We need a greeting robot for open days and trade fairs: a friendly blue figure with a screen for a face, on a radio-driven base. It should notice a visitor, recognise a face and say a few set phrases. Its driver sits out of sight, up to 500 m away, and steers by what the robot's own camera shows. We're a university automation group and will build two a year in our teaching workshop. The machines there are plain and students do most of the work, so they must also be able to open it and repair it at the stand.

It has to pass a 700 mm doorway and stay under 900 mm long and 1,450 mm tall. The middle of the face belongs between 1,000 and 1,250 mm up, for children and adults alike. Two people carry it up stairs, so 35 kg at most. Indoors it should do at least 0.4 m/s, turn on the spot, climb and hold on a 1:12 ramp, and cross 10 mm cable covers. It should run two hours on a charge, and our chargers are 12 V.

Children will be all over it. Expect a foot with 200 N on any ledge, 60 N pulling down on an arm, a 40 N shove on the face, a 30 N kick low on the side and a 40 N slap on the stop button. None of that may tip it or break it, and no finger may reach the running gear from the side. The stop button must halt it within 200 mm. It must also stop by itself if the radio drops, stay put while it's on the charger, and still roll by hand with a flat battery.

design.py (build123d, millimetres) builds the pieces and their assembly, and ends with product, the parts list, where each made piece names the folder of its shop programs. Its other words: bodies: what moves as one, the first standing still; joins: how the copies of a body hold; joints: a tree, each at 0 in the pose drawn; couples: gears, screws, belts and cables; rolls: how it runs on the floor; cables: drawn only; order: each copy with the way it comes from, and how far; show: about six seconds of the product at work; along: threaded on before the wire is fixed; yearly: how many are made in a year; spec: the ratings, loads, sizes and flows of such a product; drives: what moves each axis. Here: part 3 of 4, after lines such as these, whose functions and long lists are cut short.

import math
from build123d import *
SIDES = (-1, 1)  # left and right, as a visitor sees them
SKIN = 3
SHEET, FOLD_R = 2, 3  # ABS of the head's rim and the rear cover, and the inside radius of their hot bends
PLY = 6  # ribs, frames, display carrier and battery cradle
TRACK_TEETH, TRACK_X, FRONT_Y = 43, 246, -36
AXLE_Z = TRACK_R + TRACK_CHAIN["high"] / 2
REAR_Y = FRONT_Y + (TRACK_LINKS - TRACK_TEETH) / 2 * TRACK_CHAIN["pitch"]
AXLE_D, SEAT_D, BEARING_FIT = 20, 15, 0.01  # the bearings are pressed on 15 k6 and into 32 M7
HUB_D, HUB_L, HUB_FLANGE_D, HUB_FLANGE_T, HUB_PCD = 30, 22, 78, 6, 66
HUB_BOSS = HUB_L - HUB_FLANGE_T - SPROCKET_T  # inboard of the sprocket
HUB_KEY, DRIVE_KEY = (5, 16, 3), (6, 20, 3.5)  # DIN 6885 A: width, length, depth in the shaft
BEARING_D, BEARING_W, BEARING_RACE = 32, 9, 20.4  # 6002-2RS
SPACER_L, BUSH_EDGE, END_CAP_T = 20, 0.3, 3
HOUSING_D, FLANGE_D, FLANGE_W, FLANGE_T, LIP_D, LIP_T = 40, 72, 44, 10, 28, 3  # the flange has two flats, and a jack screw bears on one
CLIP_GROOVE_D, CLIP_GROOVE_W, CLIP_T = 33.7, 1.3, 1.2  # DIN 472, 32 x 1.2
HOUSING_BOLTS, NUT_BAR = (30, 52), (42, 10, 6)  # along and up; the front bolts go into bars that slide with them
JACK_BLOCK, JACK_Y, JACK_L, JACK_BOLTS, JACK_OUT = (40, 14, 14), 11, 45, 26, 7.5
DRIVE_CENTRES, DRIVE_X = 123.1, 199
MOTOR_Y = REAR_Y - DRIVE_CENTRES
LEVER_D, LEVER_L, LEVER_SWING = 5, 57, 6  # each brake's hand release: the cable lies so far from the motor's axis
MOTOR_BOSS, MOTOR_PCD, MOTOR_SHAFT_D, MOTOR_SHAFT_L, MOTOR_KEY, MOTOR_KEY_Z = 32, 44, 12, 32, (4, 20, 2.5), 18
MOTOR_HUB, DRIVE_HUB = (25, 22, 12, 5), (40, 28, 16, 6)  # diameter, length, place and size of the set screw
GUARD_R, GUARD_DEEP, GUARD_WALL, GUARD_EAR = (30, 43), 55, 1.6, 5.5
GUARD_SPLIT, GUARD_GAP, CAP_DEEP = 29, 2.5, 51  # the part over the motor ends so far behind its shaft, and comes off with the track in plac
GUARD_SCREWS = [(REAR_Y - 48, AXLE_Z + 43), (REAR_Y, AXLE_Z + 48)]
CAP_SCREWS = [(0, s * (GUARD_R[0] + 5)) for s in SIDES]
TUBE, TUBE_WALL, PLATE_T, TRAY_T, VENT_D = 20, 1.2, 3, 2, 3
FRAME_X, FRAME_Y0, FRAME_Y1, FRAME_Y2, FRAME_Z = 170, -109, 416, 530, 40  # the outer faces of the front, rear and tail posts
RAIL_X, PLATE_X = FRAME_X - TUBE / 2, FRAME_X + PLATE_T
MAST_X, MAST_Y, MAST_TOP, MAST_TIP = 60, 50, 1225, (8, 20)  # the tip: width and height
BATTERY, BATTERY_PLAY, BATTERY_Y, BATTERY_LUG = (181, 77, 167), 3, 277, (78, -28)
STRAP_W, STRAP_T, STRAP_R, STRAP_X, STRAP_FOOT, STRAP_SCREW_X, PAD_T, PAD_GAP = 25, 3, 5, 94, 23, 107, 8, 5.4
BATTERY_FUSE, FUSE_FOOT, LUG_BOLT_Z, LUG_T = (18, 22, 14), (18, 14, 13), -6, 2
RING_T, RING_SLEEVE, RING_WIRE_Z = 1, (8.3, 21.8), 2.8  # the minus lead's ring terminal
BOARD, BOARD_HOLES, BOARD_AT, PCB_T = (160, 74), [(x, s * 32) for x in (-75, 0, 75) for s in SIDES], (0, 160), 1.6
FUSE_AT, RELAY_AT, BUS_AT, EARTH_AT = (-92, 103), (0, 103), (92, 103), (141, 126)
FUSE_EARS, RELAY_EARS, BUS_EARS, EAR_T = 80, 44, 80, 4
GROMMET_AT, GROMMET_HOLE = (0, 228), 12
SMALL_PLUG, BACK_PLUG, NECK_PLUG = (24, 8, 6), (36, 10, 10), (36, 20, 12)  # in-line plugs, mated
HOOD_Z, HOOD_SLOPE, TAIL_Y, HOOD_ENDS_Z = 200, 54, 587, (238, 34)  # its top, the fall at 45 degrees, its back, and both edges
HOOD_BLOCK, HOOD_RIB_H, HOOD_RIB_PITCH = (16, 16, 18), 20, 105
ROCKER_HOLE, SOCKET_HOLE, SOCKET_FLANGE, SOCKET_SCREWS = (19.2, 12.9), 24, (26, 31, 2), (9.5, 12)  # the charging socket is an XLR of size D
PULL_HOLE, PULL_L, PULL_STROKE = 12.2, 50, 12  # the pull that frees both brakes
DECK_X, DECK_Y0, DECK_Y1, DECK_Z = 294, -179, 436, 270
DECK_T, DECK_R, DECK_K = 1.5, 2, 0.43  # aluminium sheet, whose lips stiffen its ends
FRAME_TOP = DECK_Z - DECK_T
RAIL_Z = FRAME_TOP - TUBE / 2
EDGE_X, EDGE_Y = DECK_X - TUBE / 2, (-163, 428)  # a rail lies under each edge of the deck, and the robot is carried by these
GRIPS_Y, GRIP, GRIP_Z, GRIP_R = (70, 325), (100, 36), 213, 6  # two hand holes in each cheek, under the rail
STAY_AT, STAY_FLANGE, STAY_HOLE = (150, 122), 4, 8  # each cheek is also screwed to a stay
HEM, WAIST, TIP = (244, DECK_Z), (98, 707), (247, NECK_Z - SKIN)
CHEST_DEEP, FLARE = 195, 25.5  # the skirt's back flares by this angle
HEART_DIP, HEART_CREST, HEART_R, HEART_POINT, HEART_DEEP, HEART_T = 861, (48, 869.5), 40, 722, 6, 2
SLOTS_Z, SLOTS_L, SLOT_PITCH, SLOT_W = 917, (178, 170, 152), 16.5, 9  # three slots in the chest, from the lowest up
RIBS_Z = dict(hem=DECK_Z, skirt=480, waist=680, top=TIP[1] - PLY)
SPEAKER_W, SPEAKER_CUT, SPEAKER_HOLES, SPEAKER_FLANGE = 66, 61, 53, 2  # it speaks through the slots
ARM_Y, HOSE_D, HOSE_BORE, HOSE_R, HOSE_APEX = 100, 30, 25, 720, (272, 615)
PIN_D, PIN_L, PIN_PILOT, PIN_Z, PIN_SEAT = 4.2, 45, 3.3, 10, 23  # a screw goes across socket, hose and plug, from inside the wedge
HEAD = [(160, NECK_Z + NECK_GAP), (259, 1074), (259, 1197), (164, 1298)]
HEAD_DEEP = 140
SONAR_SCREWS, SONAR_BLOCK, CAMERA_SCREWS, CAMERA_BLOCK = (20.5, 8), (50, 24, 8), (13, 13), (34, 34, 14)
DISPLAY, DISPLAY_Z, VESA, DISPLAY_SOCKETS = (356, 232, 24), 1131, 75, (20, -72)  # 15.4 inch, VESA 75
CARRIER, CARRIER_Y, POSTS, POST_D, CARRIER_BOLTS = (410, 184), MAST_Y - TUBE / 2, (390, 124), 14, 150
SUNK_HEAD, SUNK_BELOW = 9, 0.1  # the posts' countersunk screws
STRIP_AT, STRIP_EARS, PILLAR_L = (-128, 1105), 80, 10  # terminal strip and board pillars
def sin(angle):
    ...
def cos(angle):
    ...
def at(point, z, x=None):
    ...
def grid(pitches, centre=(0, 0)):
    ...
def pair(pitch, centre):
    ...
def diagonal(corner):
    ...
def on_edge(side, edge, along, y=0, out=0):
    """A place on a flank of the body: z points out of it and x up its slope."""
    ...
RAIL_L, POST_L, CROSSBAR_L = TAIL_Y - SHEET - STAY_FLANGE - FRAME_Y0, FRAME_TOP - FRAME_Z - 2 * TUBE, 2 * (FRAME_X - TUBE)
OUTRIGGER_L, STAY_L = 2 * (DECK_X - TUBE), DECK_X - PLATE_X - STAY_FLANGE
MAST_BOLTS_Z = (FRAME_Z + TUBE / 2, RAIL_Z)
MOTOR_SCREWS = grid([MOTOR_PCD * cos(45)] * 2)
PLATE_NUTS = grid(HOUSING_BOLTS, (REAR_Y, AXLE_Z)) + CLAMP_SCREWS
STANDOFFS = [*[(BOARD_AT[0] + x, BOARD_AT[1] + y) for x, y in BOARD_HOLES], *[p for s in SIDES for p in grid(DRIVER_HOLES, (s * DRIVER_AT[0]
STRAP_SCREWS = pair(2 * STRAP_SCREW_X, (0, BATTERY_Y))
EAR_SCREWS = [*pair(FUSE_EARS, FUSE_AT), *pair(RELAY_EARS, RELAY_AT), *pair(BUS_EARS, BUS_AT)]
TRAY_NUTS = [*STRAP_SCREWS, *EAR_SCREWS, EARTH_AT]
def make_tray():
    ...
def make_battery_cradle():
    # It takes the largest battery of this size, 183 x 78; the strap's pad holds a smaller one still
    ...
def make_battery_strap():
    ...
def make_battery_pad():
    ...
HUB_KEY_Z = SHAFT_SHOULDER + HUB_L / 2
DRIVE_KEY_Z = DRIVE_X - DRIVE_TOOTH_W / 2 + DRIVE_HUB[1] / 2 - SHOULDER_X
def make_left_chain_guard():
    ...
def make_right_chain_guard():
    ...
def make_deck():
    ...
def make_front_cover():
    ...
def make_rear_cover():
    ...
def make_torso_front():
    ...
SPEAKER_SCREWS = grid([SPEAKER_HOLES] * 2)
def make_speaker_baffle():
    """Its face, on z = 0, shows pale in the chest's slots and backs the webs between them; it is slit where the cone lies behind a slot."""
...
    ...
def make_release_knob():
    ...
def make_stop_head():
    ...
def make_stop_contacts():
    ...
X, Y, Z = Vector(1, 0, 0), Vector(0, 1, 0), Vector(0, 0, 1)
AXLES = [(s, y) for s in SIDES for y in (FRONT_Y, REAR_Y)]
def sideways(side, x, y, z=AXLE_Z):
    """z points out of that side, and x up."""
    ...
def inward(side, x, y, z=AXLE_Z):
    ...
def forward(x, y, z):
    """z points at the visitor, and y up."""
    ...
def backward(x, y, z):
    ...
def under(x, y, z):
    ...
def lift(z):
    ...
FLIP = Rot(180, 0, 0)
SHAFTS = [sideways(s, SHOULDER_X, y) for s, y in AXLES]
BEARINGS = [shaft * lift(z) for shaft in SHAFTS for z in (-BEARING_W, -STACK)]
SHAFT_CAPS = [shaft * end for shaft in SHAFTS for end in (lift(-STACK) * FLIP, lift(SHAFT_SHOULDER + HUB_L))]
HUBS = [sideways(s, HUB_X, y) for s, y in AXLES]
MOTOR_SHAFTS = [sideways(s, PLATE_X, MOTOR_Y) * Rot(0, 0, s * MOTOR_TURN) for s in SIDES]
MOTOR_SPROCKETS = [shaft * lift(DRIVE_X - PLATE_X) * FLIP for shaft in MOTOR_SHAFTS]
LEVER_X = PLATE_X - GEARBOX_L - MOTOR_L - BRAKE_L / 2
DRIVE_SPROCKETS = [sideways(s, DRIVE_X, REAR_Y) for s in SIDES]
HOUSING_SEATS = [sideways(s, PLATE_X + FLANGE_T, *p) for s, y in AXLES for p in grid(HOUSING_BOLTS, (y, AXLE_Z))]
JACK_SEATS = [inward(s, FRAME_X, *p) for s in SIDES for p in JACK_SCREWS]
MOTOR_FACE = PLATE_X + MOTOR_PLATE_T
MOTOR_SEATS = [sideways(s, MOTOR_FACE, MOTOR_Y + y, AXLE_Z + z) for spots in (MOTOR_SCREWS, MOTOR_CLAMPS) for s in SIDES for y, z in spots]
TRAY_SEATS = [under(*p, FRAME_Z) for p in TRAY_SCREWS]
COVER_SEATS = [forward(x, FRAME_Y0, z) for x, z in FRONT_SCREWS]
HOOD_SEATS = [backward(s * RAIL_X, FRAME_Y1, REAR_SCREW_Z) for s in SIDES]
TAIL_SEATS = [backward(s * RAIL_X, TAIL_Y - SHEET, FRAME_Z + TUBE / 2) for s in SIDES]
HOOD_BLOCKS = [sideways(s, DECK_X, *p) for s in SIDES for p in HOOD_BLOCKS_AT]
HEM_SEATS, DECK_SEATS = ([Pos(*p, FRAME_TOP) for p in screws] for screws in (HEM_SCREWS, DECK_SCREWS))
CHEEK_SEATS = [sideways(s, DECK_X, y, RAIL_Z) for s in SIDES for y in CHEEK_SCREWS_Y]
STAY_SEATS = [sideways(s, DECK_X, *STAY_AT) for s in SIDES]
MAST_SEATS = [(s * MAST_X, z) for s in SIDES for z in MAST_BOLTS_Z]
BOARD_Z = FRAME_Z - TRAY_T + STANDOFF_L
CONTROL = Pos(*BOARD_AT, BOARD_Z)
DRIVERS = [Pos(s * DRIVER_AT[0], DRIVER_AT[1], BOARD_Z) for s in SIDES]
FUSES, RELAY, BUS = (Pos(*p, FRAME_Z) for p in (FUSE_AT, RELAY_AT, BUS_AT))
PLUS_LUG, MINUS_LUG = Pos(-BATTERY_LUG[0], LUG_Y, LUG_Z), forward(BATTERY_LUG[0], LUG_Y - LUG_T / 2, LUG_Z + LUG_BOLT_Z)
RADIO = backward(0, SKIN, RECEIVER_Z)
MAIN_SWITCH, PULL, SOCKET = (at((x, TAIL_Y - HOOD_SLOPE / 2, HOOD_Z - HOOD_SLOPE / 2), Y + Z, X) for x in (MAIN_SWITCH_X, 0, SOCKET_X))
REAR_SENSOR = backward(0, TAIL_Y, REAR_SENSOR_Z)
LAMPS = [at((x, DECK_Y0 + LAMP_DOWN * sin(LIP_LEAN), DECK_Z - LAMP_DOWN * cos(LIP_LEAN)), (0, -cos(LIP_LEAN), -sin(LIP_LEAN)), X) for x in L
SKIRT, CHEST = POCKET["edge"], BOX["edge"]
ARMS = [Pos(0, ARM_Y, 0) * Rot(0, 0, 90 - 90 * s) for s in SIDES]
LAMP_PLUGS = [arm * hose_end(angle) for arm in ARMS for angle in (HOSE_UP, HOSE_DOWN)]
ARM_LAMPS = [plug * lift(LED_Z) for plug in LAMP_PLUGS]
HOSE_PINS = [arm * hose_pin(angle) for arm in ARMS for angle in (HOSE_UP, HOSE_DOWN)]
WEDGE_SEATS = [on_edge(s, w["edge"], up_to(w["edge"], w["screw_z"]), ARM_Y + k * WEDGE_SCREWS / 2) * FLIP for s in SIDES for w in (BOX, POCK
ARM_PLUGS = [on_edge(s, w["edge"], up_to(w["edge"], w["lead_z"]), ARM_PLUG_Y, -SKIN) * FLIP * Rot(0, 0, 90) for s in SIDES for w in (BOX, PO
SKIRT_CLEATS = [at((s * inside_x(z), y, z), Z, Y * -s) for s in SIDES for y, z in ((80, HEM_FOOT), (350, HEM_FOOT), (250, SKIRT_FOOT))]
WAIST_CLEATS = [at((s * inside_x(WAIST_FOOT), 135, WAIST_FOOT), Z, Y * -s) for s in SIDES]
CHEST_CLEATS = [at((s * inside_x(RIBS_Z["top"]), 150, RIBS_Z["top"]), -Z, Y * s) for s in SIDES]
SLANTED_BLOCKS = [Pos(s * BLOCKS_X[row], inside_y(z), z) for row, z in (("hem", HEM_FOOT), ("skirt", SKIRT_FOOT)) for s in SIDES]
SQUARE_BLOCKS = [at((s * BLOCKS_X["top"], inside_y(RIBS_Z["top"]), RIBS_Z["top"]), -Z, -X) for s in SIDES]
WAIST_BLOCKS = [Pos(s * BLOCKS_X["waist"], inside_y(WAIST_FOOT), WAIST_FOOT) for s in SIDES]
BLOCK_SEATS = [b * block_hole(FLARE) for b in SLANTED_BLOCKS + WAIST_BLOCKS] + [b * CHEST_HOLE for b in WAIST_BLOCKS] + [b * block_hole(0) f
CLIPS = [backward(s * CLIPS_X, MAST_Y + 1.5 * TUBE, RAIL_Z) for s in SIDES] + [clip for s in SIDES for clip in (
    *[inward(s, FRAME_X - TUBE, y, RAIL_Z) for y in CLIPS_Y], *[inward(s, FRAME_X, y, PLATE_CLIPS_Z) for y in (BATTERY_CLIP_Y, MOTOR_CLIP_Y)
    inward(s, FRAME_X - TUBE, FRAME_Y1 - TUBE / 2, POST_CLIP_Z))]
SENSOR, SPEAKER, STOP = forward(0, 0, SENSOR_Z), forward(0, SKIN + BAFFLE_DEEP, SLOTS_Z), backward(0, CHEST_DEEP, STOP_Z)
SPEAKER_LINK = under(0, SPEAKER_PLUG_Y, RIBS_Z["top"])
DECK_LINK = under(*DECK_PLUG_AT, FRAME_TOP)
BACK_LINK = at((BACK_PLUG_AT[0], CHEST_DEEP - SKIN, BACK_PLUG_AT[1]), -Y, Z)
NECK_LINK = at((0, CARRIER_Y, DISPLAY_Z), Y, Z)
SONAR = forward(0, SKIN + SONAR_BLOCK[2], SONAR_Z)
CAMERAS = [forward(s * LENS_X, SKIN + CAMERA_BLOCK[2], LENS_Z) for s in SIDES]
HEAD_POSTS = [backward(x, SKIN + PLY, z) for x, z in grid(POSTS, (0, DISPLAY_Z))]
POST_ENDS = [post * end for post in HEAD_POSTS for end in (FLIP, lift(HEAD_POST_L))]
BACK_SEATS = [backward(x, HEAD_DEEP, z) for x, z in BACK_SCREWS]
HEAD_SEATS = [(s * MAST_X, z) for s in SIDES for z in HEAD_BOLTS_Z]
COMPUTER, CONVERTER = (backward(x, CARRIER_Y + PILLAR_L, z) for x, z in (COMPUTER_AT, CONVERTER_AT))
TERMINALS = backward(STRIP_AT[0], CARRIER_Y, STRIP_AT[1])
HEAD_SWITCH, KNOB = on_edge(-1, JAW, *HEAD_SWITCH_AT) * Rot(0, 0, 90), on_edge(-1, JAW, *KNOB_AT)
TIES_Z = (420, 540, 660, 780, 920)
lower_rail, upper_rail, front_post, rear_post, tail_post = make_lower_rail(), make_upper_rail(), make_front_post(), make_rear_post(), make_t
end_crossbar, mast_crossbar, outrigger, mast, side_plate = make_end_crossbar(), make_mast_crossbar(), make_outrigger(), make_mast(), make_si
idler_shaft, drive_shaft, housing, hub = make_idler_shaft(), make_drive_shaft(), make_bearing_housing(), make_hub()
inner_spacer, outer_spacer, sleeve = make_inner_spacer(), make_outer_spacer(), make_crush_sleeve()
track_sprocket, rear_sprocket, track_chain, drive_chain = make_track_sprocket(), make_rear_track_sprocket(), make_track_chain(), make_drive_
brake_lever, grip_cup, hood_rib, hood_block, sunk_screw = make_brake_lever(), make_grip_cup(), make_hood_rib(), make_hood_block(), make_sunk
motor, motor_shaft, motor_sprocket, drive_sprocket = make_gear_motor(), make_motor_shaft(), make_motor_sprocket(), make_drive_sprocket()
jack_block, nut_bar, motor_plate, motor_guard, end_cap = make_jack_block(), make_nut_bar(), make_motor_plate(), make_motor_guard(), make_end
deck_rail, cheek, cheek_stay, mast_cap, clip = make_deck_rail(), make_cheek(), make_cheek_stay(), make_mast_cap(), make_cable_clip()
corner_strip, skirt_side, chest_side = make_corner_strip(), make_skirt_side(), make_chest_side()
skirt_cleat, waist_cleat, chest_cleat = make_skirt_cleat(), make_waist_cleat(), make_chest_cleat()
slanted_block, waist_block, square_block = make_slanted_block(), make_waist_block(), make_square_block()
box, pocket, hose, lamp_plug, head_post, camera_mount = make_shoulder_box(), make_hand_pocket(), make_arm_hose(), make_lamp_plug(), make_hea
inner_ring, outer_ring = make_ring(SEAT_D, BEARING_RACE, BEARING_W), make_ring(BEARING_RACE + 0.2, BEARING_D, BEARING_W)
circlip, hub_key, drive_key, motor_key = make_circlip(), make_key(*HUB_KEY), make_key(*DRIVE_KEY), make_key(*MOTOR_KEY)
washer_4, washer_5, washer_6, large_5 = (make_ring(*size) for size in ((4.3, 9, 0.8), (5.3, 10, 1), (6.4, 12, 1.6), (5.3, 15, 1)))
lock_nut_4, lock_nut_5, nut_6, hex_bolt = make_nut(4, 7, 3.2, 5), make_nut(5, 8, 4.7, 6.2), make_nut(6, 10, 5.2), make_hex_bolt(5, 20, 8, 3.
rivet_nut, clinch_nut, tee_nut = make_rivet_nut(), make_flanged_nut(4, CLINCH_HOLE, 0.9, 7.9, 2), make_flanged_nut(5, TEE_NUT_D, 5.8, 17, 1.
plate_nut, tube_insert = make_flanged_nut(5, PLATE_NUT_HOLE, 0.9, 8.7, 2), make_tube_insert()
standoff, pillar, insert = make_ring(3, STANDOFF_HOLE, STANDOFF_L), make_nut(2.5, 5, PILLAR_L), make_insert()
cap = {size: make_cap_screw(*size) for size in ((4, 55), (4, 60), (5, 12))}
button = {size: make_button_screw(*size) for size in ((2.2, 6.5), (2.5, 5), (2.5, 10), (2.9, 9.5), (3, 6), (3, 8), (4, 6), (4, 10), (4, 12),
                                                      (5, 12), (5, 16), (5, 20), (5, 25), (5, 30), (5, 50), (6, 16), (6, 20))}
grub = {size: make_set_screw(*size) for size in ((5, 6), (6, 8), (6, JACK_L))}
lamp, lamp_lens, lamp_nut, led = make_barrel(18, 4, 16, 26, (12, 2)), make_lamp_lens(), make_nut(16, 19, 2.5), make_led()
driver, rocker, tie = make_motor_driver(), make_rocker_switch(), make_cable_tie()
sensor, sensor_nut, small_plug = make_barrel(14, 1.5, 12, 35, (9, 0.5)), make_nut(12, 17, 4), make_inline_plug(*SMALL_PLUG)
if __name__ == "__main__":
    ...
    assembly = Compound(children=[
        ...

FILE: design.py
        *[at((s * RAIL_X, FRAME_Y0 + TUBE / 2, FRAME_Z + TUBE), Z, -Y) * front_post for s in SIDES],  # Front post
        *[at((s * RAIL_X, FRAME_Y1 - TUBE / 2, FRAME_Z + TUBE), Z, Y) * rear_post for s in SIDES],  # Rear post
        *[Pos(s * RAIL_X, FRAME_Y2 - TUBE / 2, FRAME_Z + TUBE) * tail_post for s in SIDES],  # Tail post
        *[at((-CROSSBAR_L / 2, y, FRAME_Z + TUBE / 2), X, Z) * end_crossbar for y in (FRAME_Y0 + TUBE / 2, FRAME_Y2 - TUBE / 2)],  # End crossbar
        *[at((-CROSSBAR_L / 2, MAST_Y + TUBE, z), X, Y) * mast_crossbar for z in MAST_BOLTS_Z],  # Mast crossbar
        *[at((-OUTRIGGER_L / 2, y, RAIL_Z), X, Z) * outrigger for y in (FRAME_Y0 + TUBE / 2, FRAME_Y1 - TUBE / 2)],  # Outrigger
        *[at((s * EDGE_X, y, RAIL_Z), Y * -s, X * s) * deck_rail for s, y in zip(SIDES, EDGE_Y)],  # Deck rail
        *[at((x, 0, 0), X, Y) * side_plate for x in (-PLATE_X, FRAME_X)],  # Side plate
        *[sideways(s, PLATE_X, *STAY_AT) * cheek_stay for s in SIDES],  # Cheek stay
        *[seat * tube_insert for seat in STAY_SEATS + TAIL_SEATS],  # Tube insert
        *[seat * rivet_nut for seat in TRAY_SEATS + COVER_SEATS + HOOD_SEATS + HEM_SEATS + DECK_SEATS + CHEEK_SEATS],  # Rivet nut
        *[inward(s, FRAME_X, *p) * plate_nut for s in SIDES for p in PLATE_NUTS],  # Plate nut
        *[inward(s, FRAME_X, *p) * clinch_nut for s in SIDES for p in GUARD_SCREWS],  # Clinch nut
        *[at((s * MAST_X, MAST_Y, FRAME_Z), Z, Y) * mast for s in SIDES],  # Mast
        *[Pos(s * MAST_X, MAST_Y, MAST_TOP) * mast_cap for s in SIDES],  # Mast cap
        *[forward(x, MAST_Y + 1.5 * TUBE, z) * sleeve for x, z in MAST_SEATS],  # Crush sleeve
        *[backward(x, CARRIER_Y, z) * sleeve for x, z in MAST_SEATS],  # Crush sleeve
        *[forward(x, CARRIER_Y + TUBE, z) * sleeve for x, z in HEAD_SEATS],  # Crush sleeve
        *[backward(x, MAST_Y + 1.5 * TUBE, z) * washer_5 for x, z in MAST_SEATS],  # Mast washer
        *[forward(x, CARRIER_Y, z) * washer_5 for x, z in MAST_SEATS],  # Mast washer
        *[backward(x, MAST_Y + 1.5 * TUBE + 1, z) * button[5, 50] for x, z in MAST_SEATS],  # Mast bolt
        *[forward(x, CARRIER_Y - 1, z) * lock_nut_5 for x, z in MAST_SEATS],  # Mast nut
        *[sideways(s, PLATE_X, y) * housing for s, y in AXLES],  # Bearing housing
        *[place * idler_shaft for place in SHAFTS[::2]],  # Idler shaft
        *[place * drive_shaft for place in SHAFTS[1::2]],  # Drive shaft
        *[place * inner_ring for place in BEARINGS],  # Bearing inner ring

        *[place * outer_ring for place in BEARINGS],  # Bearing outer ring
        *[place * lift(-BEARING_W - SPACER_L) * inner_spacer for place in SHAFTS],  # Inner spacer
        *[place * lift(-BEARING_W - SPACER_L) * outer_spacer for place in SHAFTS],  # Outer spacer
        *[place * lift(CLIP_GROOVE_W - CLIP_T) * circlip for place in SHAFTS],  # Circlip
        *[place * end_cap for place in SHAFT_CAPS],  # End cap
        *[place * lift(END_CAP_T) * button[6, 16] for place in SHAFT_CAPS],  # End screw
        *[seat * washer_5 for seat in HOUSING_SEATS + JACK_SEATS + MOTOR_SEATS],  # Plate washer
        *[seat * lift(1) * hex_bolt for seat in HOUSING_SEATS],  # Housing bolt
        *[at((s * FRAME_X, FRONT_Y, AXLE_Z + k * HOUSING_BOLTS[1] / 2), X * -s, Y) * nut_bar for s in SIDES for k in SIDES],  # Nut bar
        *[seat * lift(1) * cap[5, 12] for seat in JACK_SEATS + MOTOR_SEATS],  # Plate screw
        *[sideways(s, PLATE_X, JACK_Y) * jack_block for s in SIDES],  # Jack block
        *[backward(s * (PLATE_X + JACK_OUT), FRONT_Y + FLANGE_W / 2 + JACK_L, AXLE_Z) * grub[6, JACK_L] for s in SIDES],  # Jack screw
        *[at((s * (PLATE_X + JACK_OUT), JACK_Y + JACK_BLOCK[1] / 2, AXLE_Z), Y, Z) * nut_6 for s in SIDES],  # Jack nut
        *[at((x, MOTOR_Y, AXLE_Z), X, Y) * motor_plate for x in (-MOTOR_FACE, PLATE_X)],  # Motor plate
        *[sideways(s, PLATE_X, MOTOR_Y) * motor for s in SIDES],  # Gear motor
        *[Pos(s * LEVER_X, MOTOR_Y, AXLE_Z) * brake_lever for s in SIDES],  # Brake lever
        *[place * motor_shaft for place in MOTOR_SHAFTS],  # Motor shaft
        *[place * at((MOTOR_SHAFT_D / 2 - MOTOR_KEY[2], 0, MOTOR_KEY_Z), X, Z) * motor_key for place in MOTOR_SHAFTS],  # Motor key
        *[place * motor_sprocket for place in MOTOR_SPROCKETS],  # Motor sprocket
        *[place * at((over_key(MOTOR_SHAFT_D, MOTOR_KEY) + 6, 0, MOTOR_HUB[2]), X) * grub[5, 6] for place in MOTOR_SPROCKETS],  # Motor set screw
        *[place * at((AXLE_D / 2 - DRIVE_KEY[2], 0, DRIVE_KEY_Z), X, Z) * drive_key for place in SHAFTS[1::2]],  # Drive key
        *[place * drive_sprocket for place in DRIVE_SPROCKETS],  # Drive sprocket
        *[place * at((over_key(AXLE_D, DRIVE_KEY) + 8, 0, DRIVE_HUB[2]), X) * grub[6, 8] for place in DRIVE_SPROCKETS],  # Drive set screw
        *[at((s * DRIVE_X, REAR_Y, AXLE_Z), -X, -Y) * drive_chain for s in SIDES],  # Drive chain
        at((-PLATE_X - GUARD_DEEP, MOTOR_Y, AXLE_Z), X, Y) * make_left_chain_guard(),  # Left chain guard-1
        at((PLATE_X + GUARD_DEEP, MOTOR_Y, AXLE_Z), -X, Y) * make_right_chain_guard(),  # Right chain guard-1
        *[at((s * (MOTOR_FACE + CAP_DEEP), MOTOR_Y, AXLE_Z), X * -s, Y) * motor_guard for s in SIDES],  # Motor guard
        *[sideways(s, MOTOR_FACE + CAP_DEEP, MOTOR_Y + y, AXLE_Z + z) * cap[4, 55] for s in SIDES for y, z in CAP_SCREWS],  # Motor guard screw
        *[sideways(s, PLATE_X + GUARD_DEEP, *p) * cap[4, 60] for s in SIDES for p in GUARD_SCREWS],  # Guard screw
        *[place * at((SEAT_D / 2 - HUB_KEY[2], 0, HUB_KEY_Z), X, Z) * hub_key for place in SHAFTS],  # Hub key
        *[place * hub for place in HUBS],  # Hub
        *[place * lift(HUB_BOSS) * track_sprocket for place in HUBS[::2]],  # Track sprocket
        *[place * lift(HUB_BOSS) * Rot(0, 0, 180) * rear_sprocket for place in HUBS[1::2]],  # Rear track sprocket
        *[place * Rot(0, 0, a) * Pos(HUB_PCD / 2, 0, HUB_BOSS) * FLIP * button[5, 12] for place in HUBS for a in range(0, 360, 90)],  # Hub screw
        *[at((s * TRACK_X, FRONT_Y, AXLE_Z), X, Y) * track_chain for s in SIDES],  # Track chain
        lift(FRAME_Z - TRAY_T) * make_tray(),  # Tray-1
        *[under(*p, FRAME_Z - TRAY_T) * clinch_nut for p in TRAY_NUTS],  # Clinch nut
        *[Pos(*p, FRAME_Z - TRAY_T) * standoff for p in STANDOFFS],  # Standoff
        *[seat * lift(t) * large_5 for seats, t in ((TRAY_SEATS, TRAY_T), (COVER_SEATS, SKIN), (HOOD_SEATS, SHEET), (HEM_SEATS, DECK_T + PLY), (CHEEK_SEATS, SKIN), (BACK_SEATS, 0)) for seat in seats],  # Cover washer
        *[seat * lift(t + 1) * button[5, 16] for seats, t in ((TRAY_SEATS, TRAY_T), (COVER_SEATS, SKIN), (HOOD_SEATS, SHEET)) for seat in seats],  # Cover screw
        *[seat * lift(DECK_T + PLY + 1) * button[5, 25] for seat in HEM_SEATS],  # Hem screw
        CONTROL * make_control_board(),  # Control board-1
        *[place * driver for place in DRIVERS],  # Motor driver
        *[Pos(*p, BOARD_Z + PCB_T) * button[3, 6] for p in STANDOFFS],  # Board screw
        FUSES * make_fuse_block(),  # Fuse block-1
        RELAY * make_relay(),  # Drive relay-1
        BUS * make_terminal_bar(BUS_EARS, BUS_PORTS),  # Minus bar-1
        *[Pos(*p, FRAME_Z + EAR_T) * button[4, 10] for p in EAR_SCREWS],  # Ear screw
        Pos(*EARTH_AT, FRAME_Z) * button[4, 6],  # Earth screw-1
        Pos(0, BATTERY_Y, FRAME_Z) * make_battery_cradle(),  # Battery cradle-1
        Pos(0, BATTERY_Y, FRAME_Z) * make_battery(),  # Battery-1
        Pos(0, BATTERY_Y, FRAME_Z + BATTERY[2] + PAD_GAP - PAD_T) * make_battery_pad(),  # Battery pad-1
        Pos(0, BATTERY_Y, FRAME_Z + BATTERY[2] + PAD_GAP + STRAP_T / 2) * make_battery_strap(),  # Battery strap-1
        *[Pos(*p, FRAME_Z + PLY + STRAP_T) * washer_4 for p in STRAP_SCREWS],  # Strap washer
        *[Pos(*p, FRAME_Z + PLY + STRAP_T + 0.8) * button[4, 16] for p in STRAP_SCREWS],  # Strap screw
        PLUS_LUG * make_battery_fuse(),  # Battery fuse-1
        PLUS_LUG * forward(0, -FUSE_FOOT[1] / 2, LUG_BOLT_Z) * button[5, 12],  # Lug screw-1
        MINUS_LUG * make_ring_terminal(),  # Ring terminal-1
        MINUS_LUG * lift(RING_T) * washer_5,  # Lug washer-1
        MINUS_LUG * lift(RING_T + 1) * button[5, 12],  # Lug screw-2
        MINUS_LUG * lift(-LUG_T) * FLIP * lock_nut_5,  # Lug nut-1
        *[place * clip for place in CLIPS],  # Cable clip
        RADIO * make_receiver(),  # Radio receiver-1
        forward(0, FRAME_Y0, 0) * make_front_cover(),  # Front cover-1
        forward(GROMMET_AT[0], FRAME_Y0 - SKIN, GROMMET_AT[1]) * make_grommet(),  # Grommet-1
        at((0, REAR_Y, HOOD_Z - SHEET), Z, Y) * make_rear_cover(),  # Rear cover-1
        *[at((k * HOOD_RIB_PITCH - SHEET / 2, 0, 0), X, Y) * hood_rib for k in range(-2, 3)],  # Hood rib
        *[place * hood_block for place in HOOD_BLOCKS],  # Hood block
        *[seat * lift(SHEET) * washer_6 for seat in TAIL_SEATS],  # Tail washer
        *[seat * lift(SHEET + 1.6) * button[6, 16] for seat in TAIL_SEATS],  # Tail screw
        MAIN_SWITCH * rocker,  # Main switch-1
        SOCKET * make_charging_socket(),  # Charging socket-1
        SOCKET * lift(-SHEET) * make_socket_nut(),  # Socket nut-1
        *[SOCKET * Pos(*p, SOCKET_FLANGE[2]) * button[3, 8] for p in diagonal(SOCKET_SCREWS)],  # Socket screw
        PULL * make_barrel(18, 3, 12, PULL_L, (6.1, PULL_STROKE + 11)),  # Release pull-1
        PULL * make_release_knob(),  # Release knob-1
        PULL * lift(-SHEET) * FLIP * sensor_nut,  # Release nut-1
        at((0, 0, FRAME_TOP), Z, Y) * make_deck(),  # Deck-1
        *[seat * lift(DECK_T) * button[5, 16] for seat in DECK_SEATS],  # Deck screw
        DECK_LINK * small_plug,  # Deck plug-1
        *[at((x, 0, 0), X, Y) * cheek for x in (-DECK_X - SKIN, DECK_X)],  # Cheek
        *[at((s * DECK_X, y, GRIP_Z), Z, Y * s) * grip_cup for s in SIDES for y in GRIPS_Y],  # Grip cup
        *[seat * lift(SKIN + 1) * button[5, 20] for seat in CHEEK_SEATS],  # Cheek screw
        *[seat * lift(SKIN) * washer_6 for seat in STAY_SEATS],  # Stay washer
        *[seat * lift(SKIN + 1.6) * button[6, 20] for seat in STAY_SEATS],  # Stay screw
        *[place * lamp for place in LAMPS],  # Deck lamp
        *[place * lift(2) * lamp_lens for place in LAMPS],  # Deck lamp lens
        *[place * lift(-DECK_T) * FLIP * lamp_nut for place in LAMPS],  # Deck lamp nut
        forward(0, SKIN, 0) * make_torso_front(),  # Torso front-1
        forward(0, SKIN + HEART_DEEP, 0) * make_heart_frame(),  # Heart frame-1
        forward(0, SKIN + HEART_DEEP + HEART_T, 0) * make_heart(),  # Heart-1
        *[place * corner_strip for place in (at((0, SKIN, 0), Y, -X), forward(0, SKIN + PLY, 0))],  # Corner strip
        *[place * skirt_side for place in (on_edge(-1, SKIRT, 0, 0, -SKIN), on_edge(1, SKIRT, 0) * FLIP)],  # Skirt side
        *[place * chest_side for place in (on_edge(-1, CHEST, 0, 0, -SKIN), on_edge(1, CHEST, 0) * FLIP)],  # Chest side
        lift(RIBS_Z["hem"]) * make_hem_rib(),  # Hem rib-1
        lift(RIBS_Z["skirt"]) * make_skirt_rib(),  # Skirt rib-1
        lift(RIBS_Z["waist"]) * make_waist_rib(),  # Waist rib-1
        lift(RIBS_Z["top"]) * make_shoulder_rib(),  # Shoulder rib-1
        lift(TIP[1]) * make_shoulder_top(),  # Shoulder top-1
        *[place * skirt_cleat for place in SKIRT_CLEATS],  # Skirt cleat
        *[place * waist_cleat for place in WAIST_CLEATS],  # Waist cleat
        *[place * chest_cleat for place in CHEST_CLEATS],  # Chest cleat
        *[place * slanted_block for place in SLANTED_BLOCKS],  # Slanted block
        *[place * waist_block for place in WAIST_BLOCKS],  # Waist block
        *[place * square_block for place in SQUARE_BLOCKS],  # Square block
        *[seat * insert for seat in BLOCK_SEATS + WEDGE_SEATS + HOOD_BLOCKS + POST_ENDS],  # Insert
        *[seat * lift(SKIN) * washer_4 for seat in BLOCK_SEATS + WEDGE_SEATS + HOOD_BLOCKS],  # Panel washer
        *[seat * lift(SKIN + 0.8) * button[4, 12] for seat in BLOCK_SEATS + WEDGE_SEATS + HOOD_BLOCKS],  # Panel screw
        *[place * sensor for place in (SENSOR, REAR_SENSOR)],  # Obstacle sensor
        *[place * lift(-t) * FLIP * sensor_nut for place, t in ((SENSOR, SKIN), (REAR_SENSOR, SHEET))],  # Sensor nut
        at((0, CHEST_DEEP, WAIST[1]), (0, -cos(FLARE), -sin(FLARE)), -X) * make_skirt_back(),  # Skirt back-1
        forward(0, CHEST_DEEP, 0) * make_chest_back(),  # Chest back-1
        forward(0, CHEST_DEEP - SKIN, 0) * make_back_doubler(),  # Back doubler-1
        BACK_LINK * make_inline_plug(*BACK_PLUG),  # Back plug-1
        backward(0, SKIN, SLOTS_Z) * make_speaker_baffle(),  # Speaker baffle-1
        SPEAKER * make_speaker(),  # Speaker-1
        *[SPEAKER * Pos(*p, -SPEAKER_FLANGE) * FLIP * button[2.9, 9.5] for p in SPEAKER_SCREWS],  # Speaker screw
        SPEAKER_LINK * small_plug,  # Speaker plug-1
        STOP * make_barrel(29.5, 11, 22, 13, (18.3, 6)),  # Stop button body-1
        STOP * make_stop_head(),  # Stop button head-1
        STOP * lift(-SKIN) * FLIP * make_ring(22, 29, 6),  # Stop button nut-1
        STOP * make_stop_contacts(),  # Stop button contacts-1
        *[on_edge(s, CHEST, 0, ARM_Y) * box for s in SIDES],  # Shoulder box
        *[on_edge(s, SKIRT, 0, ARM_Y) * pocket for s in SIDES],  # Hand pocket
        *[place * hose for place in ARMS],  # Arm hose
        *[place * lamp_plug for place in LAMP_PLUGS],  # Lamp plug
        *[place * led for place in ARM_LAMPS],  # Arm lamp
        *[place * button[PIN_D, PIN_L] for place in HOSE_PINS],  # Hose screw
        *[place * small_plug for place in ARM_PLUGS],  # Arm plug
        *[Pos(-MAST_X, MAST_Y, z) * tie for z in TIES_Z],  # Cable tie
        forward(0, SKIN, 0) * make_face_panel(),  # Face panel-1
        forward(0, SKIN + PLY, 0) * make_face_frame(),  # Face frame-1
        lift(HEAD[-1][1] - SHEET) * make_head_rim(),  # Head rim-1
        forward(0, HEAD_DEEP - SKIN, 0) * make_back_frame(),  # Back frame-1
        forward(0, HEAD_DEEP, 0) * make_head_back(),  # Head back-1
        *[seat * lift(1) * button[5, 12] for seat in BACK_SEATS],  # Back screw
        *[place * head_post for place in HEAD_POSTS],  # Head post
        *[place * FLIP * lift(PLY - SUNK_BELOW) * sunk_screw for place in HEAD_POSTS],  # Post screw
        SONAR * make_sonar_mount(),  # Sonar mount-1
        SONAR * make_sonar(),  # Ultrasonic sensor-1
        *[place * camera_mount for place in CAMERAS],  # Camera mount
        CAMERAS[0] * make_camera(microphone=True),  # Network camera-1
        CAMERAS[1] * make_camera(microphone=False),  # Face camera-1
        *[place * Pos(*p, -PCB_T) * FLIP * button[2.2, 6.5] for place, corner in ((SONAR, SONAR_SCREWS), *[(c, CAMERA_SCREWS) for c in CAMERAS]) for p in diagonal(corner)],  # Module screw
        backward(0, SKIN, DISPLAY_Z) * make_display_gasket(),  # Display gasket-1
        forward(0, DISPLAY_Y, DISPLAY_Z) * make_display(),  # Display-1
        forward(0, CARRIER_Y, 0) * make_display_carrier(),  # Display carrier-1
        *[backward(x, CARRIER_Y, z) * washer_4 for size in ((VESA, VESA), POSTS) for x, z in grid(size, (0, DISPLAY_Z))],  # Carrier washer
        *[backward(x, CARRIER_Y + 0.8, z) * button[4, 12] for size in ((VESA, VESA), POSTS) for x, z in grid(size, (0, DISPLAY_Z))],  # Carrier screw
        *[forward(x, CARRIER_Y - PLY, z) * tee_nut for x, z in HEAD_SEATS],  # Tee nut
        *[seat * lift(-SKIN - PLY) * FLIP * tee_nut for seat in BACK_SEATS],  # Tee nut
        *[backward(x, CARRIER_Y + TUBE, z) * washer_5 for x, z in HEAD_SEATS],  # Head washer
        *[backward(x, CARRIER_Y + TUBE + 1, z) * button[5, 30] for x, z in HEAD_SEATS],  # Head bolt
        *[backward(x, CARRIER_Y, z) * pillar for x, z in PILLARS],  # Pillar
        *[forward(x, CARRIER_Y - PLY, z) * button[2.5, 10] for x, z in PILLARS],  # Pillar screw
        COMPUTER * make_computer(),  # Computer-1
        CONVERTER * make_converter(),  # Converter-1
        *[backward(x, CARRIER_Y + PILLAR_L + PCB_T, z) * button[2.5, 5] for x, z in PILLARS],  # Computer screw
        TERMINALS * make_terminal_bar(STRIP_EARS, STRIP_PORTS),  # Head terminals-1
        *[forward(x, CARRIER_Y - PLY, z) * button[4, 16] for x, z in pair(STRIP_EARS, STRIP_AT)],  # Terminal screw
        *[backward(x, CARRIER_Y + EAR_T, z) * lock_nut_4 for x, z in pair(STRIP_EARS, STRIP_AT)],  # Terminal nut
        NECK_LINK * make_inline_plug(*NECK_PLUG),  # Neck plug-1
        HEAD_SWITCH * rocker,  # Head switch-1
        KNOB * make_amplifier(),  # Amplifier-1
        KNOB * make_nut(7, 10, 2),  # Amplifier nut-1
        KNOB * make_volume_knob(),  # Volume knob-1
    ])


# ---------------------------------------------------------------- product

BLUE, NAVY, WHITE, BLACK = "#2f6fc4 paint", "#274f9e paint", "white plastic", "black plastic"
FRAME_ALLOY, SHEET_ALLOY, BAR_ALLOY = "aluminium 6063-T6", "aluminium 5052-H32", "aluminium 6061-T6"
HANDS = ("left", "right")


def made(material, finish, *names):
    return {name: {"folder": name.lower().replace(" ", "_"), "material": material, "finish": finish} for name in names}


def standard(size, *names):
    return {name: {"bought": size} for name in names}


def bought(name, material, finish, grams, *threads):
    return {"bought": name, "material": material, "finish": finish, "grams": grams, **({"threads": list(threads)} if threads else {})}


def thread(d, pitch, start, end, male=False):
    return {"male": male, "d": d, "pitch": pitch, "from": list(start), "to": list(end)}


def axial(d, pitch, z0, z1, male=False):
    return thread(d, pitch, (0, 0, z0), (0, 0, z1), male)


def n(piece, *numbers):
    return [f"{piece}-{k}" for k in numbers or (1,)]


def run(piece, first, count):
    return n(piece, *range(first, first + count))


def joined(how, these, those):
    """Copy by copy, or each of these to the one of those."""
    return [[a, b, how] for a, b in zip(these, those * len(these) if len(those) == 1 else those)]


def put(copies, way, travel):
    return {"put": copies, "from": [round(v, 4) for v in way], "travel": travel}


def from_inside(copies, *moves):
    """In through the open top of the frame."""
    return {"put": copies, "path": [list(move) for move in (*moves, Z * 230)]}


def group(name, steps, way, travel):
    return [{"group": name, "steps": steps}, put([f"@{name}"], way, travel)]


def out_of(place):
    return Plane(place).z_dir


def each(copies, places, travel, sense=1):
    """One step a copy, along its own axis."""
    return [put([copy], out_of(place) * sense, travel) for copy, place in zip(copies, places)]


MOTOR = "planetary gear motor 56 mm, 12 V 60 W, 30:1, 100 rpm, 4 N m, keyed shaft for 400 N radial, spring-applied brake 0.12 N m, 12 V 5 W, with hand release lever"
RELEASE = "Bowden pull cable for a 12 mm hole, twist-lock knob, 12 stroke, with a switch 1 NC 2 A that opens when it is pulled"
CHARGE_SOCKET = "XLR panel socket, size D, 3 poles, 16 A, with M3 fixing frame"
LAMP = "panel indicator lamp 16 mm, LED, 12 V DC, yellow"
STOP_BUTTON = "latching mushroom emergency stop button for a 22.3 hole, twist release, 1 NC"
AMPLIFIER = "class-D amplifier module 5 V 3 W with volume potentiometer"
SENSOR_UNIT = "infrared obstacle sensor M12, 5 V, set to 500 mm"
pieces = {
    **made(FRAME_ALLOY, "aluminium", "Lower rail", "Upper rail", "Front post", "Rear post", "Tail post", "End crossbar", "Mast crossbar", "Outrigger", "Deck rail", "Cheek stay", "Mast", "Crush sleeve"),
    **made(SHEET_ALLOY, "aluminium", "Side plate", "Battery strap"),
    **made(BAR_ALLOY, "aluminium", "Tray", "Bearing housing", "Inner spacer", "Outer spacer", "Hub", "Jack block", "Motor plate"),
    **made(SHEET_ALLOY, NAVY, "Deck"),
    **made("aluminium 7075-T6", "grey anodised aluminium", "Track sprocket", "Rear track sprocket"),
    **made("aluminium 7075-T6", "aluminium", "End cap"),
    **made("steel C45", "blackened steel", "Idler shaft", "Drive shaft"),
    **made("mild steel S235", "blackened steel", "Nut bar"),
    **made("PETG", BLACK, "Left chain guard", "Right chain guard", "Motor guard"),
    **made("PA12", WHITE, "Shoulder box", "Hand pocket", "Mast cap"),
    **made("PETG", WHITE, "Lamp plug"),
    **made("plywood", NAVY, "Cheek"),
    **made("plywood", BLUE, "Torso front", "Skirt side", "Chest side", "Skirt back", "Chest back", "Shoulder top", "Heart frame", "Face panel", "Head back"),
    **made("plywood", "white paint", "Front cover"),
    **made("ABS", WHITE, "Head rim", "Rear cover", "Hood rib", "Hood block", "Speaker baffle", "Skirt cleat", "Waist cleat", "Chest cleat", "Slanted block", "Waist block", "Square block", "Head post"),
    **made("ABS", BLACK, "Sonar mount", "Camera mount", "Grip cup"),
    **made("acrylic", "#0b52c8 plastic", "Heart"),
    **made("plywood", "plywood", "Corner strip", "Hem rib", "Skirt rib", "Waist rib", "Shoulder rib", "Back doubler", "Face frame", "Back frame", "Display carrier", "Battery cradle"),
    **made("foam", "black foam", "Battery pad", "Display gasket"),
    **made("FR4", "green", "Control board"),
    **made("PVC", "#7468e0 clear plastic", "Arm hose"),
    **standard("BEARING 6002", "Bearing inner ring", "Bearing outer ring"),
    **standard("ISO7089 M4", "Carrier washer", "Strap washer", "Panel washer"),
    **standard("ISO7089 M5", "Mast washer", "Plate washer", "Head washer", "Lug washer"),
    **standard("ISO7089 M6", "Stay washer", "Tail washer"),
    **standard("ISO10511 M4", "Terminal nut"),
    **standard("ISO7040 M5", "Mast nut", "Lug nut"),
    **standard("ISO4032 M6", "Jack nut"),
    **standard("ISO4017 M5x20", "Housing bolt"),
    **standard("ISO4762 M4x55", "Motor guard screw"),
    **standard("ISO4762 M4x60", "Guard screw"),
    **standard("ISO4762 M5x12", "Plate screw"),
    **standard("ISO7380 M6x16", "End screw", "Tail screw"),
    **standard("ISO7380 M6x20", "Stay screw"),
    **standard("ISO7045 M2.5x5", "Computer screw"),
    **standard("ISO7045 M2.5x10", "Pillar screw"),
    **standard("ISO7380 M3x6", "Board screw"),
    **standard("ISO7380 M3x8", "Socket screw"),
    **standard("ISO7380 M4x6", "Earth screw"),
    **standard("ISO7380 M4x10", "Ear screw"),
    **standard("ISO7380 M4x12", "Panel screw", "Carrier screw"),
    **standard("ISO7380 M4x16", "Strap screw", "Terminal screw"),
    **standard("ISO7380 M5x12", "Hub screw", "Back screw", "Lug screw"),
    **standard("ISO7380 M5x16", "Cover screw", "Deck screw"),
    **standard("ISO7380 M5x20", "Cheek screw"),
    **standard("ISO7380 M5x25", "Hem screw"),
    **standard("ISO7380 M5x30", "Head bolt"),
    **standard("ISO7380 M5x50", "Mast bolt"),
    **standard("ISO10642 M4x12", "Post screw"),
    **standard("ISO4026 M5x6", "Motor set screw"),
    **standard("ISO4026 M6x8", "Drive set screw"),
    **standard("ISO4026 M6x45", "Jack screw"),
    **standard("TAPPING 2.2x6.5", "Module screw"),
    **standard("TAPPING 2.9x9.5", "Speaker screw"),
    **standard("TAPPING 4.2x45", "Hose screw"),
    **standard("CLINCH M4", "Clinch nut"),
    **standard("CLINCH M5", "Plate nut"),
    **standard("STANDOFF M3x8", "Standoff"),
    **standard("INSERT M4x8", "Insert"),
    **standard("SWITCH rocker", "Main switch", "Head switch"),

    "Arm lamp": {"bought": "LED 5", "finish": "blue"},
    "Rivet nut": bought("blind rivet nut M5, small countersunk head, sheet 0.5-3, steel", "zinc steel", "zinc steel", 1.96, axial(5, 0.8, -6.5, -12)),
    "Tee nut": bought("tee nut M5 x 6, steel", "zinc steel", "zinc steel", 2.5, axial(5, 0.8, 1.2, -5.8)),
    "Tube insert": bought("ribbed insert for square tube 20 x 20 x 1.2, with a metal thread M6", "PA6", BLACK, 8, axial(6, 1, 0, -22)),
    "Pillar": bought("hexagon standoff M2.5 x 10, female-female, 5 across flats, brass", "brass", "brass", 1.52, axial(2.5, 0.45, 0, 5), axial(2.5, 0.45, 10, 5)),
    "Cover washer": bought("large or penny washer ISO7093 M5, 15 x 1, zinc steel", "zinc steel", "zinc steel", 1.2),
    "Circlip": {**bought("bore circlip DIN 472 32 x 1.2, groove 33.7 x 1.3", "spring steel", "blackened spring steel", 2.3), "flexible": True},
    "Motor key": bought("parallel key DIN6885 A 4 x 4 x 20, steel C45", "steel C45", "bright steel", 2.4),
    "Hub key": bought("parallel key DIN6885 A 5 x 5 x 16, steel C45", "steel C45", "bright steel", 2.9),
    "Drive key": bought("parallel key DIN6885 A 6 x 6 x 20, steel C45", "steel C45", "bright steel", 5.3),
    "Track chain": bought("roller chain 08B-1, simplex, 124 pitches", "steel", "steel", 1101),
    "Drive chain": bought("roller chain 06B-1, simplex, 42 pitches", "steel", "steel", 164),
    "Motor sprocket": bought("sprocket 06B-1, 12 teeth, bore 12, keyway 4", "steel C45", "steel", 80, thread(5, 0.8, (MOTOR_HUB[0] / 2, 0, MOTOR_HUB[2]), (7.8, 0, MOTOR_HUB[2]))),
    "Drive sprocket": bought("sprocket 06B-1, 20 teeth, bore 20, keyway 6", "steel C45", "steel", 255, thread(6, 1, (DRIVE_HUB[0] / 2, 0, DRIVE_HUB[2]), (12.8, 0, DRIVE_HUB[2]))),
    "Gear motor": bought(MOTOR, "steel and zinc", "grey zinc steel", 1615, *[thread(5, 0.8, (*p, 0), (*p, -10)) for p in MOTOR_SCREWS]),
    "Motor shaft": bought(MOTOR, "steel C45", "steel", 35),
    "Brake lever": bought(MOTOR, "steel", "zinc steel", 8.5),
    "Release pull": bought(RELEASE, "zinc steel", "zinc steel", 30, axial(12, 1, 0, -15, True)),
    "Release knob": bought(RELEASE, "PA6", BLACK, 12),
    "Release nut": bought(RELEASE, "zinc steel", "zinc steel", 4, axial(12, 1, 0, 4)),
    "Ring terminal": bought("insulated ring cable lug for an M5 bolt and 4 mm2, 48 A", "copper, tinned", "tin", 1.6),
    "Battery": bought("sealed lead-acid battery 12 V 18 Ah, 181 x 77 x 167", "ABS", BLACK, 5100),
    "Fuse block": bought("blade fuse block 32 V, 3 ways: 30 A, 7.5 A, 7.5 A", "PA6", BLACK, 55),
    "Drive relay": bought("automotive relay 12 V 40 A, 1 NO with two output tags, coil 2 W", "PA6", BLACK, 40),
    "Minus bar": bought("bus bar 100 A, 6 screw terminals, insulated base", "PA6", "grey plastic", 45),
    "Head terminals": bought("pluggable terminal block 12 V 15 A, 3 poles (plus, switched plus, minus), 6 ways", "PA6", "grey plastic", 30),
    "Motor driver": bought("H-bridge motor driver module 12 V 30 A, current limit 15 A, with heat sink", "FR4", "#1d4f9c plastic", 66),
    "Radio receiver": bought("radio control receiver 2.4 GHz, 5 V, 600 m range, with failsafe", "ABS", BLACK, 15),
    "Charging socket": bought(CHARGE_SOCKET, "zinc and PA6", "nickel", 22),
    "Socket nut": bought(CHARGE_SOCKET, "PA6", BLACK, 1.5, *[thread(3, 0.5, (*p, 0), (*p, -3)) for p in diagonal(SOCKET_SCREWS)]),
    "Grommet": bought("rubber grommet for a 12 mm hole, 12 x 6, 3 mm panel", "rubber", "black rubber", 0.9),
    "Cable tie": bought("nylon cable tie 3.6 wide, closed and trimmed", "PA6", BLACK, 0.6),
    "Cable clip": bought("self-adhesive cable clip, opening, for a bundle of 16", "PA6", BLACK, 1.6),
    "Battery fuse": bought("battery terminal fuse 32 V 40 A, in a covered holder for an M5 lug", "copper and PA6", "red plastic", 18, thread(5, 0.8, (0, 1, LUG_BOLT_Z), (0, FUSE_FOOT[1] / 2, LUG_BOLT_Z))),
    "Arm plug": bought("latching in-line plug and socket, 2 poles, 2.5 pitch, 3 A", "PA6", BLACK, 1),
    "Deck plug": bought("latching in-line plug and socket, 2 poles, 2.5 pitch, 3 A", "PA6", BLACK, 1),
    "Speaker plug": bought("latching in-line plug and socket, 2 poles, 2.5 pitch, 3 A", "PA6", BLACK, 1),
    "Back plug": bought("latching in-line plug and socket, 2 poles, 4.2 pitch, 9 A", "PA6", WHITE, 3),
    "Neck plug": bought("latching in-line plug and socket, 8 poles, 4.2 pitch, 9 A", "PA6", WHITE, 8),
    "Deck lamp": bought(LAMP, "PA6", BLACK, 7, axial(16, 1, 0, -24, True)),
    "Deck lamp lens": bought(LAMP, "PC", "yellow plastic", 0.6),
    "Deck lamp nut": bought(LAMP, "brass", "nickel", 2.4, axial(16, 1, 0, 2.5)),
    "Obstacle sensor": bought(SENSOR_UNIT, "ABS", BLACK, 14, axial(12, 1, 0, -30, True)),
    "Sensor nut": bought(SENSOR_UNIT, "ABS", BLACK, 1, axial(12, 1, 0, 4)),
    "Speaker": bought("paper-cone loudspeaker 66 mm, 4 ohm, 5 W, for mounting behind a panel", "zinc steel", "black steel", 138),
    "Stop button body": bought(STOP_BUTTON, "PA6", BLACK, 14, axial(22, 1.5, -0.5, -13, True)),
    "Stop button head": bought(STOP_BUTTON, "PA6", "red plastic", 14),
    "Stop button nut": bought(STOP_BUTTON, "PA6", "grey plastic", 4, axial(22, 1.5, 0, 6)),
    "Stop button contacts": bought(STOP_BUTTON, "PA6", "grey plastic", 17),
    "Display": bought("open-frame LCD display 15.4 inch, 12 V 8 W, HDMI, VESA 75", "glass", "#05080a plastic", 800,
                      *[thread(4, 0.7, (*p, -DISPLAY[2] - VESA_PAD), (*p, 8 - DISPLAY[2] - VESA_PAD)) for p in grid((VESA, VESA))]),
    "Ultrasonic sensor": bought("ultrasonic rangefinder module HC-SR04P, 3.3 V", "FR4", "aluminium", 9),
    "Network camera": bought("network camera module with microphone, Ethernet, 12 V 2 W, wide lens", "FR4", BLACK, 22),
    "Face camera": bought("USB camera module 5 V 1 W, wide lens", "FR4", BLACK, 16),
    "Computer": bought("single-board computer 85 x 56, 5 V 5 W, Wi-Fi, Ethernet, HDMI", "FR4", "#1f7a3d plastic", 45),
    "Converter": bought("step-down converter module 12 V to 5 V, 5 A", "FR4", "#1f7a3d plastic", 25),
    "Amplifier": bought(AMPLIFIER, "FR4", "#1f7a3d plastic", 8, axial(7, 0.75, 3, -SHEET, True)),
    "Amplifier nut": bought(AMPLIFIER, "brass", "blackened steel", 0.6, axial(7, 0.75, 0, 2)),
    "Volume knob": bought(AMPLIFIER, "ABS", BLACK, 1),
}


def axle_body(k):
    """All that turns with stub shaft k: 1 and 3 are the idlers, 2 and 4 are driven."""
    side = (k + 1) // 2
    own = [f"{piece}-{side}" for piece in (("Idler shaft", "Track sprocket") if k % 2 else ("Drive shaft", "Drive key", "Drive sprocket", "Drive set screw", "Rear track sprocket"))]
    return [*own, *[f"{piece}-{k}" for piece in ("Inner spacer", "Hub key", "Hub")], *run("Hub screw", 4 * k - 3, 4),
            *[copy for piece in ("Bearing inner ring", "End cap", "End screw") for copy in run(piece, 2 * k - 1, 2)]]


bodies, joints, couples, drives = {"frame": []}, [], [], []
for i, (s, hand) in enumerate(zip(SIDES, HANDS), 1):
    bodies |= {f"{hand} idler": axle_body(2 * i - 1), f"{hand} track": axle_body(2 * i), f"{hand} motor": [f"{piece}-{i}" for piece in ("Motor shaft", "Motor key", "Motor sprocket", "Motor set screw")]}
    joints += [{"name": f"{hand} {what}", "type": "hinge", "on": "frame", "moves": f"{hand} {what}", "at": [s * FRAME_X, y, AXLE_Z], "axis": [1, 0, 0]}
               for what, y in (("track", REAR_Y), ("idler", FRONT_Y), ("motor", MOTOR_Y))]
    couples += [{"follows": f"{hand} idler", "drive": f"{hand} track", "between": [f"Track sprocket-{i}", f"Rear track sprocket-{i}"], "belt": f"Track chain-{i}"},
                {"follows": f"{hand} motor", "drive": f"{hand} track", "between": [f"Motor sprocket-{i}", f"Drive sprocket-{i}"], "belt": f"Drive chain-{i}"}]
    # One cable draws both brakes' levers together, its sheath the right one and its wire the left; their springs bring them back
    bodies[f"{hand} brake"] = n("Brake lever", i)
    joints += [{"name": f"{hand} brake", "type": "hinge", "on": "frame", "moves": f"{hand} brake", "at": [s * LEVER_X, MOTOR_Y, AXLE_Z], "axis": [0, -s, 0], "range": [0, LEVER_SWING]}]
    couples += [{"follows": f"{hand} brake", "drive": "release", "ratio": LEVER_SWING / PULL_STROKE, "cable": True}]
    # 4 N m and 100 rpm through 12:20 and the chain's losses; the driver's 15 A limit sets the peak. The brake holds 6 N m here; a ramp of 1:12 asks 1.1
    drives += [{"joint": f"{hand} track", "by": [f"Gear motor-{i}", f"Motor shaft-{i}"], "rated": 6, "peak": 12, "speed": 360, "brake": True}]
bodies |= {"stop button": n("Stop button head"), "volume": n("Volume knob"), "release": n("Release knob")}
joints += [{"name": "stop", "type": "slide", "on": "frame", "moves": "stop button", "at": list(STOP.position), "axis": [0, -1, 0], "range": [0, 5]},
           {"name": "volume", "type": "hinge", "on": "frame", "moves": "volume", "at": list(KNOB.position), "axis": list(out_of(KNOB)), "range": [-150, 150]},
           {"name": "release", "type": "slide", "on": "frame", "moves": "release", "at": list(PULL.position), "axis": list(out_of(PULL)), "range": [0, PULL_STROKE],
            "holds_by": ["Release knob-1", "Release pull-1"]}]

RIBS = ["Hem rib-1", "Skirt rib-1", "Waist rib-1", "Shoulder rib-1"]
WEDGES = [f"{piece}-{i}" for i in (1, 2) for piece in ("Shoulder box", "Hand pocket")]
FLANKS = [f"{piece}-{i}" for i in (1, 2) for piece in ("Chest side", "Skirt side")]
# The screws of the running gear, of the guards and of the tray go in with thread locker, which is no join here
joins = [
    # TIG welds
    *[join for i in (1, 2) for join in (
        joined("weld", [f"Front post-{i}", f"Rear post-{i}", f"Tail post-{i}", *n("End crossbar", 1, 2), "Mast crossbar-1"], [f"Lower rail-{i}"])
        + joined("weld", [*n("Outrigger", 1, 2), "Mast crossbar-2"], [f"Upper rail-{i}"])
        + joined("weld", [f"Front post-{i}", f"Rear post-{i}"], n("Outrigger", 1, 2))
        + joined("weld", n("Outrigger", 1, 2), [f"Deck rail-{i}"])
        + joined("weld", [f"{piece}-{i}" for piece in ("Lower rail", "Front post", "Rear post", "Tail post", "Cheek stay")], [f"Side plate-{i}"]))],
    *joined("crimp", run("Rivet nut", 1, 26), [f"{piece}-{i}" for piece, count in (("Lower rail", 3), ("Front post", 2), ("Rear post", 1), ("Upper rail", 2), ("Deck rail", 2), ("Deck rail", 3))
                                               for i in (1, 2) for _ in range(count)]),
    # Clinch nuts and standoffs hold by the metal that flows into their undercut, and the tube inserts by their ribs
    *joined("press", run("Clinch nut", 1, 4), n("Side plate", 1, 1, 2, 2)),
    *joined("press", run("Plate nut", 1, 14), n("Side plate", *[1] * 7, *[2] * 7)),
    *joined("press", run("Clinch nut", 5, 9) + run("Standoff", 1, 14), n("Tray")),
    *joined("press", run("Tube insert", 1, 4), n("Cheek stay", 1, 2) + n("Lower rail", 1, 2)),
    *joined("press", run("Bearing inner ring", 1, 8), [f"{piece}-{i}" for i in (1, 2) for piece in ("Idler shaft", "Drive shaft") for _ in SIDES]),
    *joined("press", run("Bearing outer ring", 1, 8), n("Bearing housing", 1, 1, 2, 2, 3, 3, 4, 4)),
    *joined("snap", run("Circlip", 1, 4), run("Bearing housing", 1, 4)),
    # The switches hold by sprung barbs, which are not drawn
    *joined("snap", ["Main switch-1", "Head switch-1", "Grommet-1"], ["Rear cover-1", "Head rim-1", "Front cover-1"]),
    # adhesive tape; of each in-line plug it holds the socket half
    *joined("glue", ["Battery pad-1", "Radio receiver-1", "Display gasket-1"], ["Battery strap-1", "Torso front-1", "Face panel-1"]),
    *joined("glue", run("Cable clip", 1, 12), n("Mast crossbar", 2, 2) + [copy for i in (1, 2) for copy in n("Upper rail", i, i) + n("Side plate", i, i) + n("Rear post", i)]),
    *joined("glue", [*run("Arm plug", 1, 4), "Deck plug-1", "Speaker plug-1", "Back plug-1", "Neck plug-1"], [*FLANKS, "Deck-1", "Shoulder rib-1", "Chest back-1", "Display carrier-1"]),
    # solvent cement
    *joined("glue", run("Hood rib", 1, 5) + run("Hood block", 1, 4), n("Rear cover")),
    # Wood glue between plywood, and epoxy on the plastics, all on bare wood: the skins are painted outside only, with their inner faces and glued edges masked
    *joined("glue", run("Grip cup", 1, 4), n("Cheek", 1, 1, 2, 2)),
    *joined("glue", n("Mast cap", 1, 2), n("Mast", 1, 2)),
    *joined("glue", [*n("Corner strip", 1, 2), *FLANKS, "Heart frame-1", "Speaker baffle-1", *RIBS], n("Torso front")),
    *joined("glue", ["Heart-1", "Shoulder top-1", "Back doubler-1"], ["Heart frame-1", "Shoulder rib-1", "Chest back-1"]),
    *[join for i in (1, 2) for join in (
        joined("glue", [f"Corner strip-{i}", *run("Skirt cleat", 3 * i - 2, 3), f"Waist cleat-{i}"], n("Skirt side", i))
        + joined("glue", [f"Corner strip-{i}", f"Waist cleat-{i}", f"Chest cleat-{i}"], n("Chest side", i))
        + joined("glue", [*run("Skirt cleat", 3 * i - 2, 3), f"Waist cleat-{i}", f"Chest cleat-{i}"], [RIBS[0], *RIBS])
        + joined("glue", [*n("Slanted block", i, i + 2), f"Waist block-{i}", f"Square block-{i}"], RIBS))],
    *joined("glue", ["Face frame-1", "Head rim-1", "Sonar mount-1", *n("Camera mount", 1, 2)], n("Face panel")),
    *joined("glue", ["Face frame-1", "Back frame-1"], n("Head rim")),
    # The inserts are knurled and melted in, and the tee nuts hold by their prongs
    *joined("press", run("Insert", 1, 30), run("Slanted block", 1, 4) + n("Waist block", 1, 2, 1, 2) + n("Square block", 1, 2)
            + [wedge for wedge in WEDGES for _ in SIDES] + run("Hood block", 1, 4) + n("Head post", 1, 1, 2, 2, 3, 3, 4, 4)),
    *joined("press", run("Tee nut", 1, 10), n("Display carrier") * 4 + n("Back frame") * 6),
    # hot-melt adhesive
    *joined("glue", run("Arm lamp", 1, 4), run("Lamp plug", 1, 4)),
    # Each lens comes fixed in its bought lamp
    *joined("press", run("Deck lamp lens", 1, 4), run("Deck lamp", 1, 4)),
    *joined("tie", run("Cable tie", 1, len(TIES_Z)), n("Mast")),
]


def cartridge(k, out):
    shaft, first = f"{'Idler' if k % 2 else 'Drive'} shaft-{(k + 1) // 2}", 2 * k - 1
    rings = [[f"Bearing inner ring-{b}", f"Bearing outer ring-{b}"] for b in (first, first + 1)]
    spindle = [{"put": [shaft]}, put(rings[0], -out, 45), put(n("Inner spacer", k), -out, 35), put(n("Outer spacer", k), -out, 35),
               put(rings[1], -out, 15), put(n("End cap", first), -out, 5), put(n("End screw", first), -out, 20)]
    steps = [{"put": n("Bearing housing", k)}, *group(f"spindle {k}", spindle, out, 60), put(n("Circlip", k), out, 100)]
    bars = [from_inside(run("Nut bar", k, 2), -out * 50)] if k % 2 else []
    return [*group(f"cartridge {k}", steps, out, 60), *bars, put(run("Plate washer", 4 * k - 3, 4), out, 5), put(run("Housing bolt", 4 * k - 3, 4), out, 25)]


def motor_unit(i, out):
    radial = out_of(MOTOR_SHAFTS[i - 1] * at((0, 0, 0), X))
    steps = [{"put": n("Motor plate", i)}, put([f"Gear motor-{i}", f"Motor shaft-{i}"], -out, 40), put(run("Plate washer", 17 + 4 * i, 4), out, 5), put(run("Plate screw", 1 + 4 * i, 4), out, 15),
             put(n("Motor key", i), radial, 6), put(n("Motor sprocket", i), out, 30), put(n("Motor set screw", i), radial, 15)]
    return [*group(f"motor {i}", steps, out, 180), put(run("Plate washer", 26 + 3 * i, 3), out, 5), put(run("Plate screw", 10 + 3 * i, 3), out, 15), put(n("Brake lever", i), Z, 20)]


def running_gear(i, out):
    steps = [*cartridge(2 * i - 1, out), *cartridge(2 * i, out),
             put(n("Jack block", i), out, 15), from_inside(run("Plate washer", 15 + 2 * i, 2), -out * 30), from_inside(run("Plate screw", 2 * i - 1, 2), -out * 40),
             put(n("Jack screw", i), Y, 50), put(n("Jack nut", i), Y, 15), *motor_unit(i, out),
             put(n("Drive key", i), Z, 10), put(n("Drive sprocket", i), out, 80), put(n("Drive set screw", i), Z, 15),
             {"put": n("Drive chain", i), "in_place": "wound"},  # laid round its sprockets and closed by a connecting link
             put([f"{HANDS[i - 1].title()} chain guard-1"], out, 100), put(run("Guard screw", 2 * i - 1, 2), out, 65)]
    for k, sprocket in ((2 * i - 1, "Track sprocket"), (2 * i, "Rear track sprocket")):
        wheel = [{"put": n("Hub", k)}, put(n(sprocket, i), -out, 18), put(run("Hub screw", 4 * k - 3, 4), -out, 15)]
        steps += [put(n("Hub key", k), Z, 10), *group(f"wheel {k}", wheel, out, 30), put(n("End cap", 2 * k), out, 5), put(n("End screw", 2 * k), out, 20)]
    return [*steps, {"put": n("Track chain", i), "in_place": "wound"}, put(n("Motor guard", i), out, 100), put(run("Motor guard screw", 2 * i - 1, 2), out, 60)]


def panel_screws(first, count):
    seats = (BLOCK_SEATS + WEDGE_SEATS + HOOD_BLOCKS)[first - 1:]
    return [*each(run("Panel washer", first, count), seats, 4), *each(run("Panel screw", first, count), seats, 14)]
